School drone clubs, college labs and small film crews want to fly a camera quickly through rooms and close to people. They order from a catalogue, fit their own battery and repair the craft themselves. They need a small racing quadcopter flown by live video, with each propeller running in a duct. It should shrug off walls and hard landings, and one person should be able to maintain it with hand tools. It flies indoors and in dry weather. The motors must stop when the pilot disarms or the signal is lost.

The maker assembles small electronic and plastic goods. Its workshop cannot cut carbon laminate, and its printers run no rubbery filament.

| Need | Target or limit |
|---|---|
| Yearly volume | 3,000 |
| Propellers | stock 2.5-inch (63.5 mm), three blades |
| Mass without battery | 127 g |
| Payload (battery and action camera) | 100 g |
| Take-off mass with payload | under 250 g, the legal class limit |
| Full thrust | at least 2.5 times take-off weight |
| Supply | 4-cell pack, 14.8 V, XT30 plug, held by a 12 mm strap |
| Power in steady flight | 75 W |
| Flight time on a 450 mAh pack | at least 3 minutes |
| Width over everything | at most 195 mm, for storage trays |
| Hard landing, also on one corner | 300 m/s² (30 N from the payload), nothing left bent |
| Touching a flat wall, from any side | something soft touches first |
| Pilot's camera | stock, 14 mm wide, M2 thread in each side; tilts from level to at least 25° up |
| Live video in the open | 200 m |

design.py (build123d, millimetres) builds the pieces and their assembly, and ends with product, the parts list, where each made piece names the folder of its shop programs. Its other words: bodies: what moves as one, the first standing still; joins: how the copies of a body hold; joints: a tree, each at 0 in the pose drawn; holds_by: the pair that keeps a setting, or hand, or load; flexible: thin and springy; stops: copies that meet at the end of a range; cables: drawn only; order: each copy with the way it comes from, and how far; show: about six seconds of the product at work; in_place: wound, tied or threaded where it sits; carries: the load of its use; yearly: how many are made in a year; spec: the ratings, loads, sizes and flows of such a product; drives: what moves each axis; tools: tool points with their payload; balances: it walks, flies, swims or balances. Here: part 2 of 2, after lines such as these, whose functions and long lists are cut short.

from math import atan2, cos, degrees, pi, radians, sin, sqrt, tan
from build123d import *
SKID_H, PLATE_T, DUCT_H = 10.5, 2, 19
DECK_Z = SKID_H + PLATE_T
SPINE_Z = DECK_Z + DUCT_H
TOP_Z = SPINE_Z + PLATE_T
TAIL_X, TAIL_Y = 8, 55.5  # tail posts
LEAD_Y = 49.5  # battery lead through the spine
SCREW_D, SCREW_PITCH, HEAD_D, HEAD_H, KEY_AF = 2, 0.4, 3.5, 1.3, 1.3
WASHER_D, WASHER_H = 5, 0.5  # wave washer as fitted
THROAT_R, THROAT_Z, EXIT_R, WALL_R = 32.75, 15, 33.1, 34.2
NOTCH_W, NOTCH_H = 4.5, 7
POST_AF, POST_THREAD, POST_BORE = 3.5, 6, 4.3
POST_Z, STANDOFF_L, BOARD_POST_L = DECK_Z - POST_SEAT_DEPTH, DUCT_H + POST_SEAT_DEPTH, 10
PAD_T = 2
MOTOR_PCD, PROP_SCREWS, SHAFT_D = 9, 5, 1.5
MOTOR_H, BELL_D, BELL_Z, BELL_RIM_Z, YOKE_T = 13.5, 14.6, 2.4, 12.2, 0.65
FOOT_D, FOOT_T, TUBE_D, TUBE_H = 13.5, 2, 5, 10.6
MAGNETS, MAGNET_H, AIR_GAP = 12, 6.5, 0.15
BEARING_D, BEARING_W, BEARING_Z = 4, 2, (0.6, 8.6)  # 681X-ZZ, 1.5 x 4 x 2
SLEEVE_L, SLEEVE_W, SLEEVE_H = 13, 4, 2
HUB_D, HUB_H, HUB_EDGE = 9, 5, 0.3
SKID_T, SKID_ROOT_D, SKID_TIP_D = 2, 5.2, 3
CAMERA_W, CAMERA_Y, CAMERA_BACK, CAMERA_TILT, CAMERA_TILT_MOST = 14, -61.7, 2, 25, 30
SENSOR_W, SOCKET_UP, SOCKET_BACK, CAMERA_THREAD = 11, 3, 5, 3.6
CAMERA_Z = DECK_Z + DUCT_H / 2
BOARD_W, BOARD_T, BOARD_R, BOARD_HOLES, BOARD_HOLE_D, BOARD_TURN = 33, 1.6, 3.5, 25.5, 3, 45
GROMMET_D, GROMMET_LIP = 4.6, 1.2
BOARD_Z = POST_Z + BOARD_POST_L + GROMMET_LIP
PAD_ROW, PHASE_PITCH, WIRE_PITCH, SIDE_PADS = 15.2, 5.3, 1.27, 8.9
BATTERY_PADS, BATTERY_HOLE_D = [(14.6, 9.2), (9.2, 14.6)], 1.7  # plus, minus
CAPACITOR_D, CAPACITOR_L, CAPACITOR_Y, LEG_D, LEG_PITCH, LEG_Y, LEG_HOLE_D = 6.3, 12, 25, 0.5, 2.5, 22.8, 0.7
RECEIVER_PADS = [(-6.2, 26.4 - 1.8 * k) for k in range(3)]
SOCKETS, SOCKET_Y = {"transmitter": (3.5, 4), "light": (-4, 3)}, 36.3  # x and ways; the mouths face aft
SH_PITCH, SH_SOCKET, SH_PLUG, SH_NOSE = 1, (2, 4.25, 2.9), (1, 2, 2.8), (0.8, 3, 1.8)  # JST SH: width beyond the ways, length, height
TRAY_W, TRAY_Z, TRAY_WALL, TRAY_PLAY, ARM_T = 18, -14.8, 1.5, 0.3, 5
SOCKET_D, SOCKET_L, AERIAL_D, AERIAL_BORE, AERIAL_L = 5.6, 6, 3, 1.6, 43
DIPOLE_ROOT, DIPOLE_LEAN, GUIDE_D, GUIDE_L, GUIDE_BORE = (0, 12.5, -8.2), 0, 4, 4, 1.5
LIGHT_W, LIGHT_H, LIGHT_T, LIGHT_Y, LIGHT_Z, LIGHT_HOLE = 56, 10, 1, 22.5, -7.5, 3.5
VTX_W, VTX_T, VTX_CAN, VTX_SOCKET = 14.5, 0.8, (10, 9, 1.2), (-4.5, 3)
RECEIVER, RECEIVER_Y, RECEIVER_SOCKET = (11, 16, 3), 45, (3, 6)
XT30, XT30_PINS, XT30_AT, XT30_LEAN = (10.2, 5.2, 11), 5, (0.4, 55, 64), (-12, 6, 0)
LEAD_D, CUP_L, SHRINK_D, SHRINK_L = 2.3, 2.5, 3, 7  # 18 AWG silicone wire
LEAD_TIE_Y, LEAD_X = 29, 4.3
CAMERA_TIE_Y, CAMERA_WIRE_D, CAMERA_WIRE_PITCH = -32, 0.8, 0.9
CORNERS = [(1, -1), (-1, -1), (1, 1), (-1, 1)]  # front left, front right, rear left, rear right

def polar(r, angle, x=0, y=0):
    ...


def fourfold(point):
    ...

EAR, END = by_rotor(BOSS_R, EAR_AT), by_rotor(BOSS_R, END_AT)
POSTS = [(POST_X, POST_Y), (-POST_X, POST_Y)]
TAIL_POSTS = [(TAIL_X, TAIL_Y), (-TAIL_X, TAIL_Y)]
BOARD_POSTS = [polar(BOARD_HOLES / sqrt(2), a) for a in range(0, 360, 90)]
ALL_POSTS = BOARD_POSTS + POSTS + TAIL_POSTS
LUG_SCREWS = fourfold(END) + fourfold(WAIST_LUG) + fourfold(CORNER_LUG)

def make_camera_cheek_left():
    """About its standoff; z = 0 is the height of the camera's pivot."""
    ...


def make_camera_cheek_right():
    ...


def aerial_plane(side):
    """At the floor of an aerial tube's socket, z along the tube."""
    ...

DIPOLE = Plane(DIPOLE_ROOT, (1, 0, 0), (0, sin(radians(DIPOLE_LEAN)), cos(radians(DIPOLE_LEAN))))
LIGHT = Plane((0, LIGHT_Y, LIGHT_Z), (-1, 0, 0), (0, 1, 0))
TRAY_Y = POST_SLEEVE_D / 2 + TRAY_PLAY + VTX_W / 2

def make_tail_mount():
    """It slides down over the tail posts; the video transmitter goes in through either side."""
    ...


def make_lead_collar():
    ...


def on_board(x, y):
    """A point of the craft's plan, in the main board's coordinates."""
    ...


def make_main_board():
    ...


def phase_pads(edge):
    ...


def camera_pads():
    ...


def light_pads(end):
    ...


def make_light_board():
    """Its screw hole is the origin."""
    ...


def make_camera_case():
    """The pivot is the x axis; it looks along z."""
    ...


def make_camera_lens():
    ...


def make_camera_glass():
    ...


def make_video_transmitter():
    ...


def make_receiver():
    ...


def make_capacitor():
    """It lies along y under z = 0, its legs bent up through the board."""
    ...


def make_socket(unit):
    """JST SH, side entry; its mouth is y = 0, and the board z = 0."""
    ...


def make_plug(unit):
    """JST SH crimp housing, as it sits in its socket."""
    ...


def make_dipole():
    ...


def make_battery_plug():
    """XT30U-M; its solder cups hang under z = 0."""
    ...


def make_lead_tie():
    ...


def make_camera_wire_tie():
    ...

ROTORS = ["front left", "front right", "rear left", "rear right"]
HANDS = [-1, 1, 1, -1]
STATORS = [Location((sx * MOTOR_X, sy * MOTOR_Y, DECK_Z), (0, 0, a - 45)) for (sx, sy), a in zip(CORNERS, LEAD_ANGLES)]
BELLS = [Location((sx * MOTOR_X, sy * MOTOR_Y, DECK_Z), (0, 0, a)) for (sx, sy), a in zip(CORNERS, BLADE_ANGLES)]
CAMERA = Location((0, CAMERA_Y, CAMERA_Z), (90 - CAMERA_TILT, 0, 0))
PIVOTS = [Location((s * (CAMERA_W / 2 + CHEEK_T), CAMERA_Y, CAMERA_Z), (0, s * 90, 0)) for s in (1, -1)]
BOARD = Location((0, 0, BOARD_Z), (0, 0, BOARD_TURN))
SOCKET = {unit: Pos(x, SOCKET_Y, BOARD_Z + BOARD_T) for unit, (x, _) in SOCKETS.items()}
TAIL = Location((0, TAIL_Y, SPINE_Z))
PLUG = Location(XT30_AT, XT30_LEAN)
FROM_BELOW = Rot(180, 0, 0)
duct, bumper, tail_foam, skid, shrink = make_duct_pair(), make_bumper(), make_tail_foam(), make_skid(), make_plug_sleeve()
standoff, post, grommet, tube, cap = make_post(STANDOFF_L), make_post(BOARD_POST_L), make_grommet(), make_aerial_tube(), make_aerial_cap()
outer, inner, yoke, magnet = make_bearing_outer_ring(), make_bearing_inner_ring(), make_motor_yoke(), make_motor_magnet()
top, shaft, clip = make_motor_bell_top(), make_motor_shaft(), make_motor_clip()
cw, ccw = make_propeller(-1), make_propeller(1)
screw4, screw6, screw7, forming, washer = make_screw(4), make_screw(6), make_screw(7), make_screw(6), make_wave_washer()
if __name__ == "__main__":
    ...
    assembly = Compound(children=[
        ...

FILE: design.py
        *[place * Pos(0, 0, z) * outer for place in STATORS for z in BEARING_Z],  # Motor bearing outer ring
        *[place * Pos(0, 0, z) * inner for place in BELLS for z in BEARING_Z],  # Motor bearing inner ring
        *[place * yoke for place in BELLS],  # Motor rotor yoke
        *[place * Rot(0, 0, 360 * k / MAGNETS) * magnet for place in BELLS for k in range(MAGNETS)],  # Motor magnet
        *[place * top for place in BELLS],  # Motor bell top
        *[place * shaft for place in BELLS],  # Motor shaft
        *[place * clip for place in BELLS],  # Motor clip
        *[place * Pos(0, 0, MOTOR_H) * cw for place, hand in zip(BELLS, HANDS) if hand < 0],  # Propeller CW
        *[place * Pos(0, 0, MOTOR_H) * ccw for place, hand in zip(BELLS, HANDS) if hand > 0],  # Propeller CCW
        # two screws hold every propeller
        *[place * Pos(s * PROP_SCREWS / 2, 0, MOTOR_H + HUB_H) * screw7 for place in BELLS for s in (-1, 1)],  # Propeller screw
        *[place * Pos(0, s * MOTOR_PCD / 2, -PLATE_T) * FROM_BELOW * screw4 for place in STATORS for s in (-1, 1)],  # Motor screw, thread lock
        *[place * Pos(s * MOTOR_PCD / 2, 0, -PLATE_T - SKID_T) * FROM_BELOW * screw6 for place in STATORS for s in (-1, 1)],  # Skid screw
        *[Pos(*p, POST_Z) * post for p in BOARD_POSTS],  # Board post
        *[Pos(*p, BOARD_Z) * grommet for p in BOARD_POSTS],  # Board grommet
        BOARD * make_main_board(),  # Main board-1
        *[Pos(*p, BOARD_Z + BOARD_T + GROMMET_LIP) * screw7 for p in BOARD_POSTS],  # Board screw, thread lock
        *[Pos(*p, POST_Z) * standoff for p in POSTS + TAIL_POSTS],  # Standoff
        *[Pos(*p, SKID_H) * FROM_BELOW * screw6 for p in ALL_POSTS],  # Post screw, thread lock
        *[Pos(*p, TOP_Z) * screw6 for p in POSTS + TAIL_POSTS],  # Post screw, thread lock
        *[Pos(*p, SKID_H) * FROM_BELOW * forming for p in LUG_SCREWS],  # Frame screw
        *[Pos(*p, TOP_Z) * forming for p in fourfold(EAR) + fourfold(END)],  # Frame screw
        TAIL * Location(LIGHT.offset(LIGHT_T)) * forming,  # Frame screw
        Pos(*POSTS[0], CAMERA_Z) * make_camera_cheek_left(),  # Camera cheek left-1
        Pos(*POSTS[1], CAMERA_Z) * make_camera_cheek_right(),  # Camera cheek right-1
        CAMERA * make_camera_case(),  # Camera-1
        CAMERA * make_camera_lens(),  # Camera lens-1
        CAMERA * make_camera_glass(),  # Camera glass-1
        *[pivot * washer for pivot in PIVOTS],  # Wave washer
        *[pivot * Pos(0, 0, WASHER_H) * screw6 for pivot in PIVOTS],  # Camera screw
        TAIL * make_tail_mount(),  # Tail mount-1
        TAIL * Location(LIGHT) * make_light_board(),  # Light board-1
        TAIL * Pos(0, TRAY_Y, TRAY_Z) * make_video_transmitter(),  # Video transmitter-1
        TAIL * Location(DIPOLE) * make_dipole(),  # Video antenna-1
        *[TAIL * Location(aerial_plane(s)) * tube for s in (1, -1)],  # Aerial tube
        *[TAIL * Location(aerial_plane(s).offset(AERIAL_L)) * cap for s in (1, -1)],  # Aerial cap
        Pos(0, RECEIVER_Y, DECK_Z) * make_receiver(),  # Receiver-1
        Pos(0, CAPACITOR_Y, BOARD_Z) * make_capacitor(),  # Capacitor-1
        SOCKET["transmitter"] * make_socket("transmitter"),  # Transmitter socket-1
        SOCKET["transmitter"] * make_plug("transmitter"),  # Transmitter plug-1
        SOCKET["light"] * make_socket("light"),  # Light socket-1
        SOCKET["light"] * make_plug("light"),  # Light plug-1
        Pos(0, LEAD_TIE_Y, SKID_H) * make_lead_tie(),  # Lead tie-1
        Pos(0, CAMERA_TIE_Y, SKID_H) * make_camera_wire_tie(),  # Camera wire tie-1
        Pos(0, LEAD_Y, SPINE_Z) * make_lead_collar(),  # Lead collar-1
        PLUG * make_battery_plug(),  # Battery plug-1
        PLUG * Pos(-XT30_PINS / 2, 0) * shrink,  # Plug sleeve plus-1
        PLUG * Pos(XT30_PINS / 2, 0) * shrink,  # Plug sleeve minus-1
    ])


# ---------------------------------------------------------------- product
MOTOR = "brushless outrunner motor 1106, 3800 KV, 16.8 V, 4 A lasting, 7 A peak, shaft 1.5, sensorless (position from back EMF)"
PLUG_UNIT = "XT30U-M battery plug with heat-shrink sleeves, 15 A lasting, 30 A peak"
CAMERA_UNIT = "nano FPV camera 14 x 14, 700 TVL, 5 V 0.1 A"
STATOR_PARTS = {"Motor base": 1, "Motor stator": 1, "Motor winding": 1, "Motor lead sleeve": 1, "Motor bearing outer ring": 2}
BELL_PARTS = {"Motor bell top": 1, "Motor rotor yoke": 1, "Motor magnet": MAGNETS, "Motor shaft": 1, "Motor clip": 1, "Motor bearing inner ring": 2}
PROPELLERS = ["Propeller CW-1", "Propeller CCW-1", "Propeller CCW-2", "Propeller CW-2"]
CAMERA_PARTS = ["Camera-1", "Camera lens-1", "Camera glass-1"]
TILT_RANGE = [-CAMERA_TILT, CAMERA_TILT_MOST - CAMERA_TILT]
UP, DOWN = [0, 0, 1], [0, 0, -1]


def copies(name, first, last):
    return [f"{name}-{n}" for n in range(first, last + 1)]


def of_rotor(k, parts):
    return [c for name, n in parts.items() for c in copies(name, k * n + 1, (k + 1) * n)]


def spot(place, x=0, y=0, z=0):
    return [round(v, 3) for v in (place * Pos(x, y, z)).position]


def heading(place, x=0, y=0, z=1):
    return [round(b - a, 3) for a, b in zip(spot(place), spot(place, x, y, z))]


def tapped(start, end):
    return {"male": False, "d": SCREW_D, "pitch": SCREW_PITCH, "from": list(start), "to": list(end)}


def screw(length, forming=False, patch=False):
    kind = "thread-forming button head screw" if forming else "button head socket screw, ISO 7380 form,"
    return {"bought": f"{kind} M2x{length}, 10.9" + ", with a nylon locking patch" * patch, "material": "steel", "finish": "blackened steel", "grams": round(0.07 + 0.02 * length, 2),
            "threads": [{"male": True, "d": SCREW_D, "pitch": -SCREW_PITCH if forming else SCREW_PITCH, "from": [0, 0, 0], "to": [0, 0, -length]}]}


def motor_part(material, finish, grams, **more):
    return {"bought": MOTOR, "material": material, "finish": finish, "grams": grams, **more}


def propeller(name):
    return {"bought": f"three-blade propeller {name}, 2.5 x 4 inch, 1.5 bore, two M2 holes 5 apart", "material": "PC", "finish": "#211d3d plastic", "grams": 0.93}


def hex_post(length, grams, threads):
    return {"bought": f"hexagon standoff M2 x {length}, female both ends, {POST_AF} across flats", "material": "aluminium 6061-T6", "finish": "black anodised", "grams": grams,
            "threads": [tapped((0, 0, start), (0, 0, end)) for start, end in threads]}


def connector(name, grams):
    return {"bought": f"JST SH {name}, 1 mm pitch, 1 A", "material": "PA66", "finish": "black plastic", "grams": grams}


def put(names, way, travel=40):
    return {"put": names, "from": way, "travel": travel}


def cable(d, finish, corners, first="frame"):
    """Straight runs between the corners, joined by bends of 3.6 diameters' radius."""
    points = [Vector(*c) for c in corners]
    ways = [(b - a).normalized() for a, b in zip(points, points[1:])]
    through = [(first, points[0], ways[0])]
    for corner, before, after in zip(points[1:], ways, ways[1:]):
        reach = 3.6 * d * tan(radians(before.get_angle(after)) / 2)
        through += [("frame", corner - before * reach, before), ("frame", corner + after * reach, after)]
    through.append(("frame", points[-1], ways[-1]))
    return {"d": d, "finish": finish, "through": [[body, [round(v, 3) for v in at], [round(v, 3) for v in way]] for body, at, way in through]}


def under(pad, z):
    """The last two corners of a wire that rises from the height z into a pad of the main board."""
    x, y, _ = spot(BOARD, *pad)
    return [(x, y, z), (x, y, BOARD_Z)]


def into_plug(unit, k):
    """The last two corners of a thin wire that runs forward into its plug; way 0 is on the craft's left."""
    x = ((SOCKETS[unit][1] - 1) / 2 - k) * SH_PITCH
    return [spot(SOCKET[unit], x, SH_PLUG[1] + y, SH_SOCKET[2] / 2) for y in (3, 0)]


def motor_wire(sx, sy, k):
    """Through the sleeve, up into the duct's notch and to a phase pad; drawn at the rear left and mirrored."""
    low, high, beside = DECK_Z + SLEEVE_H / 2, DECK_Z + NOTCH_H - 2.5, k - 1
    run = [(*spot(STATORS[2] * Rot(0, 0, 45), r, -beside)[:2], z) for r, z in ((FOOT_D / 2, low), (23, low), (30, high), (WALL_R + 1.3, high))]
    return cable(0.9, BLACK, [(sx * x, sy * y, z) for x, y, z in run + under(phase_pads(0)[k], high)])


def battery_wire(side, finish, pad):
    """From its cup down through the collar; there the two cross, to lie on the shelf, under their tie."""
    x, low = side * XT30_PINS / 2, DECK_Z + LEAD_D / 2
    return cable(LEAD_D, finish, [spot(PLUG, x, 0, -CUP_L), spot(PLUG, x, 0, -SHRINK_L - 1.5), (*polar(side * 1.4, 20, 0, LEAD_Y), 46), (*polar(side * 1.4, 85, 0, LEAD_Y), 24 - 1.5 * side),
                                  (-side * (LEAD_X + 0.2), 39, 18), (-side * LEAD_X, LEAD_TIE_Y + 4.5, low), *under(pad, low)])


def camera_wire(k, finish):
    """A loose bow behind the camera lets it tilt; then along the keel, under its tie."""
    x, lane, low = (k - 1) * 1.25, (k - 1) * CAMERA_WIRE_PITCH, DECK_Z + CAMERA_WIRE_D / 2
    end = under(camera_pads()[k], low)
    return cable(CAMERA_WIRE_D, finish, [spot(CAMERA, x, SOCKET_UP, -SOCKET_BACK), spot(CAMERA, x, SOCKET_UP, -SOCKET_BACK - 6), (5 + x, -46, 28), (lane, CAMERA_TIE_Y - 5, low),
                                         (lane, CAMERA_TIE_Y + 3.2 - 0.3 * k, low), (end[0][0], -22 - 0.3 * k, low), *end], first="camera")


def transmitter_wire(k, finish):
    """Out through the tail mount's side, and forward between its post and the duct."""
    x, y, z = spot(TAIL, VTX_W / 2 - 1, TRAY_Y + (1.5 - k) * WIRE_PITCH, TRAY_Z + VTX_T)
    level, out = z + 2.8, 14.2 - LANE * k
    return cable(THIN_D, finish, [(x, y, z), (x, y, level), (out, y, level), (out, TAIL_Y - 2.5 + 0.3 * k, level), *into_plug("transmitter", k)])


def receiver_wire(k, finish):
    """Forward outside the battery lead, and up into the main board's tongue."""
    y, level = RECEIVER_Y + 1.5 - WIRE_PITCH * k, BOARD_Z - 2.7 - LANE * k
    return cable(THIN_D, finish, [(-4.8, y, DECK_Z + RECEIVER[2] / 2), (-4.8, y, level), (-7, y - 4, level), *under(on_board(*RECEIVER_PADS[k]), level)])


def light_wire(k, finish):
    x, y, z = spot(TAIL * Location(LIGHT), *light_pads(1)[k])
    end = into_plug("light", k)
    level = end[0][2] + LANE * (k - 1)
    return cable(THIN_D, finish, [(x, y, z), (x, y - 2.7, z), (-12.6, y - 2.7, level), (-12.6, TAIL_Y - 1.5 - k, level), *end])


def aerial_wire(side):
    tube, x, y = TAIL * Location(aerial_plane(side)), side * RECEIVER_SOCKET[0], RECEIVER_Y + RECEIVER_SOCKET[1]
    return cable(0.8, "grey plastic", [(x, y, DECK_Z + RECEIVER[2]), (x, y, 20), spot(tube, z=-3.3), spot(tube, z=AERIAL_L - 1)])


BLACK, RED, YELLOW, WHITE = "black rubber", "#d8302c plastic", "#f0c020 plastic", "white plastic"
THIN_D, LANE = 0.7, 0.8  # thin wires, and their spacing
COAX_Z, COAX_END = SPINE_Z + TRAY_Z + VTX_SOCKET[1] - 0.4, TAIL_Y + TRAY_Y + VTX_SOCKET[0] + 1

# Battery rail: 4 cells, 14.8 V (16.8 full), 13 A lasting and 28 A at the peak; XT30 plug, two 18 AWG leads, main board J1, with the 220 uF capacitor behind it.
#   A suppressor clamps surges at 27.6 V, and every part on this rail bears 30 V or more.
#   The plug is the only hard switch, and there is no fuse; the processor measures the pack's voltage and current,
#   and stops the motors when the pilot disarms or the signal is lost.
# Motors: each 4 A lasting and 7 A at the peak, from its own bridge of six 12 A transistors (J101 to J401), by three 28 AWG wires, soldered.
#   They brake electrically and are sensed by their back EMF through the same wires.
# 12 V rail: 0.1 A regulator on the main board, for the four gate drivers (10 mA in all).
# 5 V rail: 2 A converter on the main board. Video transmitter 0.3 A (plug J3: ground, 5 V, video, control), light board 0.35 A (plug J5: ground, 5 V, data),
#   camera 0.1 A (J6: ground, 5 V, video; its plug is at the camera); 30 AWG wires.
# 4.5 V rail: through one diode from the 5 V rail, through another from USB, which feeds nothing else (0.2 A). Receiver 0.05 A (J4: ground, 4.5 V, signal).
# 3.3 V rail: 0.5 A regulator on the 4.5 V rail, for processor, gyro, text overlay, current sensor and the speed controllers' logic (0.15 A), all on the main board.
# Radio: coax from the transmitter to its dipole, and from the receiver into each aerial tube.
CABLES = [
    battery_wire(-1, RED, BATTERY_PADS[0]), battery_wire(1, BLACK, BATTERY_PADS[1]),
    *[motor_wire(sx, sy, k) for sx, sy in CORNERS for k in range(3)],
    *[wire(k, finish) for wire, colours in ((camera_wire, [YELLOW]), (transmitter_wire, [YELLOW, WHITE]), (receiver_wire, [WHITE]), (light_wire, [WHITE]))
      for k, finish in enumerate([BLACK, RED, *colours])],
    cable(1, BLACK, [spot(TAIL * Location(DIPOLE)), spot(TAIL * Location(DIPOLE), z=(COAX_Z - SPINE_Z - DIPOLE_ROOT[2]) / cos(radians(DIPOLE_LEAN))), (0, COAX_END, COAX_Z)]),
    aerial_wire(1), aerial_wire(-1),
]

product = {
    "name": "Ducted 2.5-inch FPV quadcopter",
    "yearly": 3000,
    "pieces": {
        "Base plate": {"folder": "base_plate", "material": "aluminium 7075-T6", "finish": "black anodised"},
        "Spine": {"folder": "spine", "material": "aluminium 7075-T6", "finish": "black anodised"},
        "Battery pad": {"folder": "battery_pad", "material": "rubber EPDM", "finish": "black rubber"},
        "Duct pair": {"folder": "duct_pair", "material": "PC", "finish": "#f0301a plastic"},
        "Bumper": {"folder": "bumper", "material": "foam", "finish": "black rubber"},  # closed-cell EVA
        "Tail foam": {"folder": "tail_foam", "material": "foam", "finish": "black rubber"},  # the bumper's tape
        "Skid": {"folder": "skid", "material": "TPU", "finish": "#f0401f plastic"},  # 95 Shore A
        "Camera cheek left": {"folder": "camera_cheek_left", "material": "PETG", "finish": "black plastic"},
        "Camera cheek right": {"folder": "camera_cheek_right", "material": "PETG", "finish": "black plastic"},
        "Tail mount": {"folder": "tail_mount", "material": "PETG", "finish": "black plastic"},
        "Aerial tube": {"folder": "aerial_tube", "material": "PA6", "finish": "white plastic", "flexible": True},
        "Main board": {"folder": "main_board", "material": "FR4", "finish": "black plastic"},
        "Light board": {"folder": "light_board", "material": "FR4", "finish": "black plastic"},
        "Propeller CW": propeller("2540R, reverse hand"),
        "Propeller CCW": propeller("2540"),
        "Standoff": hex_post(STANDOFF_L, 0.47, [(0, POST_THREAD), (STANDOFF_L, STANDOFF_L - POST_THREAD)]),
        "Board post": hex_post(BOARD_POST_L, 0.2, [(0, BOARD_POST_L)]),
        "Motor base": motor_part("aluminium 7075", "black anodised", 0.8, threads=[tapped((*polar(MOTOR_PCD / 2, a), 0), (*polar(MOTOR_PCD / 2, a), FOOT_T)) for a in range(0, 360, 90)]),
        "Motor stator": motor_part("electrical steel", "#2f5a3a paint", 1.7),
        "Motor winding": motor_part("copper", "copper", 0.9),
        "Motor lead sleeve": motor_part("polyolefin", "black rubber", 0.06),
        "Motor bearing outer ring": motor_part("bearing steel", "steel", 0.1),
        "Motor bearing inner ring": motor_part("bearing steel", "steel", 0.04),
        "Motor rotor yoke": motor_part("steel", "black paint", 1.6),
        "Motor magnet": motor_part("NdFeB", "nickel", 0.11),
        "Motor bell top": motor_part("aluminium 7075", "black anodised", 0.45, threads=[tapped((s * PROP_SCREWS / 2, 0, MOTOR_H), (s * PROP_SCREWS / 2, 0, MOTOR_H - 2)) for s in (-1, 1)]),
        "Motor shaft": motor_part("stainless steel 420", "steel", 0.24),
        "Motor clip": motor_part("spring steel", "blackened steel", 0.005),
        "Camera": {"bought": CAMERA_UNIT, "material": "ABS", "finish": "black plastic", "grams": 1.6, "threads": [tapped((s * CAMERA_W / 2, 0, 0), (s * (CAMERA_W / 2 - CAMERA_THREAD), 0, 0)) for s in (-1, 1)]},
        "Camera lens": {"bought": CAMERA_UNIT, "material": "aluminium", "finish": "black anodised", "grams": 1.3},
        "Camera glass": {"bought": CAMERA_UNIT, "material": "glass", "finish": "clear", "grams": 0.3},
        "Video transmitter": {"bought": "nano video transmitter 5.8 GHz, 25/100/200 mW, 5 V 0.3 A, U.FL", "material": "FR4", "finish": "dark grey plastic", "grams": 1.5},
        "Video antenna": {"bought": "sleeve dipole antenna 5.8 GHz, U.FL", "material": "copper and polyolefin", "finish": "black rubber", "grams": 0.9},
        "Receiver": {"bought": "radio receiver 2.4 GHz, two aerials, 5 V 0.05 A", "material": "FR4", "finish": "black plastic", "grams": 0.7},
        "Capacitor": {"bought": "polymer electrolytic capacitor 220 uF 35 V, 20 mOhm, 6.3 x 12, legs 2.5 apart", "material": "aluminium", "finish": "dark green plastic", "grams": 0.6},
        "Transmitter socket": connector("side-entry socket SM04B-SRSS-TB", 0.11),
        "Transmitter plug": connector("crimp plug SHR-04V-S", 0.06),
        "Light socket": connector("side-entry socket SM03B-SRSS-TB", 0.09),
        "Light plug": connector("crimp plug SHR-03V-S", 0.05),
        "Battery plug": {"bought": PLUG_UNIT, "material": "PA6 and brass", "finish": "#f6cc12 plastic", "grams": 1},
        "Plug sleeve plus": {"bought": PLUG_UNIT, "material": "polyolefin", "finish": "#d8302c plastic", "grams": 0.03},
        "Plug sleeve minus": {"bought": PLUG_UNIT, "material": "polyolefin", "finish": "black rubber", "grams": 0.03},
        "Aerial cap": {"bought": "dipped vinyl end cap for 3 mm tube", "material": "rubber", "finish": "black plastic", "grams": 0.15},  # soft PVC
        "Lead tie": {"bought": "nylon cable tie, 2.5 wide, 80 N, drawn round the battery leads and trimmed", "material": "PA66", "finish": "black plastic", "grams": 0.2},
        "Camera wire tie": {"bought": "nylon cable tie, 2.5 wide, 80 N, drawn round the camera wires and trimmed", "material": "PA66", "finish": "black plastic", "grams": 0.15},
        "Board grommet": {"bought": "silicone damping grommet M2, for a 3 mm hole", "material": "silicone", "finish": "black rubber", "grams": 0.04},
        "Lead collar": {"bought": "rubber grommet for a 6.5 mm hole, 2 mm panel", "material": "rubber", "finish": "black rubber", "grams": 0.2},
        # liquid thread lock would harm the propeller's hub, the skids, the cheeks and the camera's case
        "Propeller screw": screw(7, patch=True),
        "Camera screw": screw(6, patch=True),
        "Skid screw": screw(6, patch=True),
        "Board screw, thread lock": screw(7),  # run down until it meets the grommet, so that the gyro stays softly mounted
        "Motor screw, thread lock": screw(4),  # these two clamp the motor on the bare plate
        "Post screw, thread lock": screw(6),
        "Wave washer": {"bought": "single-wave spring washer 2.2 x 5, 0.15 thick, 0.7 high when free, 12 N at 0.5", "material": "spring steel", "finish": "blackened steel", "grams": 0.02},
        "Frame screw": screw(6, forming=True),
    },
    "bodies": {
        "frame": ["Base plate-1"],
        **{f"{name} rotor": of_rotor(k, {**BELL_PARTS, "Propeller screw": 2}) + [PROPELLERS[k]] for k, name in enumerate(ROTORS)},
        "camera": CAMERA_PARTS + copies("Camera screw", 1, 2) + copies("Wave washer", 1, 2),
    },
    "joins": [
        # pad and bumpers are self-adhesive, and receiver and transmitter sit on double-sided tape, which peels off
        ["Battery pad-1", "Spine-1", "glue"], ["Receiver-1", "Base plate-1", "glue"], ["Video transmitter-1", "Tail mount-1", "glue"],
        *[[f"Bumper-{n}", f"Duct pair-{n}", "glue"] for n in (1, 2)],
        *[[f"Tail foam-{n}", f"Bumper-{n}", "glue"] for n in (1, 2)],
        ["Video antenna-1", "Tail mount-1", "glue"],
        ["Capacitor-1", "Main board-1", "solder"],  # and bedded in silicone
        *[join for unit in ("Transmitter", "Light") for join in ([f"{unit} socket-1", "Main board-1", "solder"], [f"{unit} plug-1", f"{unit} socket-1", "press"])],
        *[[f"Skid-{n}", "Base plate-1", "press"] for n in range(1, 5)],
        ["Lead tie-1", "Base plate-1", "tie"], ["Camera wire tie-1", "Base plate-1", "tie"],
        *[[f"Aerial tube-{n}", "Tail mount-1", "glue"] for n in (1, 2)],  # a press fit would split PETG between its layers
        *[[f"Aerial cap-{n}", f"Aerial tube-{n}", "press"] for n in (1, 2)],
    ],
    "joints": [
        *[{"name": f"{name} propeller", "type": "hinge", "on": "frame", "moves": f"{name} rotor", "at": spot(place, z=MOTOR_H), "axis": UP} for name, place in zip(ROTORS, BELLS)],
        {"name": "camera tilt", "type": "hinge", "on": "frame", "moves": "camera", "at": spot(CAMERA), "axis": [-1, 0, 0], "range": TILT_RANGE,
         "holds_by": ["Camera-1", "Camera cheek left-1"]},  # a wave washer presses each cheek on the camera
    ],
    "stops": [{"joint": "camera tilt", "at": end, "between": ["Camera-1", "Camera cheek left-1"]} for end in TILT_RANGE],
    # 3800 KV is 2.5 mN m an ampere: 4 A lasting, 7 A at the peak, and 40,000 rpm. The propeller takes the peak at 31,000 rpm, with about 2 N; the craft hovers with its payload at 17,000
    "drives": [{"joint": f"{name} propeller", "by": [f"Motor stator-{k + 1}", f"Motor rotor yoke-{k + 1}"], "rated": 0.010, "peak": 0.0175, "speed": 240000} for k, name in enumerate(ROTORS)],
    "tools": [{"on": "Battery pad-1", "at": [0, 0, TOP_Z + PAD_T], "payload_kg": 0.1}],  # a 4-cell pack and a stripped action camera, on the pilot's own strap
    "carries": [{"on": ["Battery pad-1"], "newtons": 30}],  # that payload in a hard landing
    "balances": True,
    "cables": CABLES,
    "order": [
        {"put": ["Base plate-1"]},
        *[put(of_rotor(k, {**STATOR_PARTS, **BELL_PARTS}), UP) for k in range(4)],  # motors and posts stand in a nest, which is turned over with the plate
        put(copies("Board post", 1, 4) + copies("Standoff", 1, 4), UP),
        put(copies("Motor screw, thread lock", 1, 8) + copies("Post screw, thread lock", 1, 8), DOWN),
        put(copies("Skid", 1, 4), DOWN),
        put(copies("Skid screw", 1, 8), DOWN),
        put(["Receiver-1"], UP),
        {"group": "board", "steps": [{"put": ["Main board-1"]}, put(["Transmitter socket-1", "Light socket-1"], UP, 10), put(["Capacitor-1"], DOWN, 10), put(copies("Board grommet", 1, 4), UP, 10)]},
        put(["@board"], UP),  # battery leads and camera wires are in it already; motor and receiver wires are soldered now, from above, with no duct near
        put(copies("Board screw, thread lock", 1, 4), UP),
        {"put": ["Lead tie-1", "Camera wire tie-1"], "in_place": "tied"},
        {"group": "tail", "steps": [{"put": ["Tail mount-1"]}, put(["Video transmitter-1"], [1, 0, 0], 25), put(["Light board-1"], [0, 1, 0], 15), put(["Frame screw-21"], [0, 1, 0], 15),
                                    {"put": ["Video antenna-1"], "path": [heading(Location(DIPOLE), 0, -4, 0), heading(Location(DIPOLE), 0, 0, 20)]}]},
        put(["@tail"], UP),
        {"put": ["Transmitter plug-1", "Light plug-1"], "path": [[0, 5, 0], [0, 0, 20]]},
        put(copies("Duct pair", 1, 2), UP),  # onto their pegs
        {"group": "camera", "steps": [{"put": CAMERA_PARTS}, put(["Camera cheek left-1"], [1, 0, 0], 15), put(["Camera cheek right-1"], [-1, 0, 0], 15), put(copies("Wave washer", 1, 2), [0, 1, 0], 15),
                                      put(["Camera screw-1"], [1, 0, 0], 20), put(["Camera screw-2"], [-1, 0, 0], 20)]},
        put(["@camera"], UP),
        {"group": "spine", "steps": [{"put": ["Spine-1"]}, put(["Lead collar-1"], UP, 10)]},
        put(["@spine"], UP, 60),
        put(copies("Frame screw", 13, 20) + copies("Post screw, thread lock", 9, 12), UP),
        put(copies("Frame screw", 1, 12), DOWN),
        put(["Battery pad-1"], UP),
        put(["Battery plug-1", "Plug sleeve plus-1", "Plug sleeve minus-1"], UP),  # soldered on once the leads are through the collar
        *[put([f"{name}-{n}"], heading(Location(aerial_plane(side))), 25) for n, side in ((1, 1), (2, -1)) for name in ("Aerial tube", "Aerial cap")],
        put(["Bumper-1"], [1, 0, 0], 90),
        put(["Bumper-2"], [-1, 0, 0], 90),
        put(copies("Tail foam", 1, 2), [0, 1, 0]),
        put(PROPELLERS, UP),
        put(copies("Propeller screw", 1, 8), UP),
    ],
    "show": [
        {"move": {"camera tilt": -CAMERA_TILT}, "seconds": 0.8},
        {"move": {"camera tilt": 0}, "seconds": 0.8},
        {"light": True, "seconds": 0.4},
        {"move": {f"{name} propeller": hand * 360 for name, hand in zip(ROTORS, HANDS)}, "seconds": 1.2},
        {"move": {f"{name} propeller": hand * 2880 for name, hand in zip(ROTORS, HANDS)}, "seconds": 3, "steady": True},
    ],
    "spec": {"size": [173, None, None], "grams": 127, "volts": 14.8, "watts": 75},
}
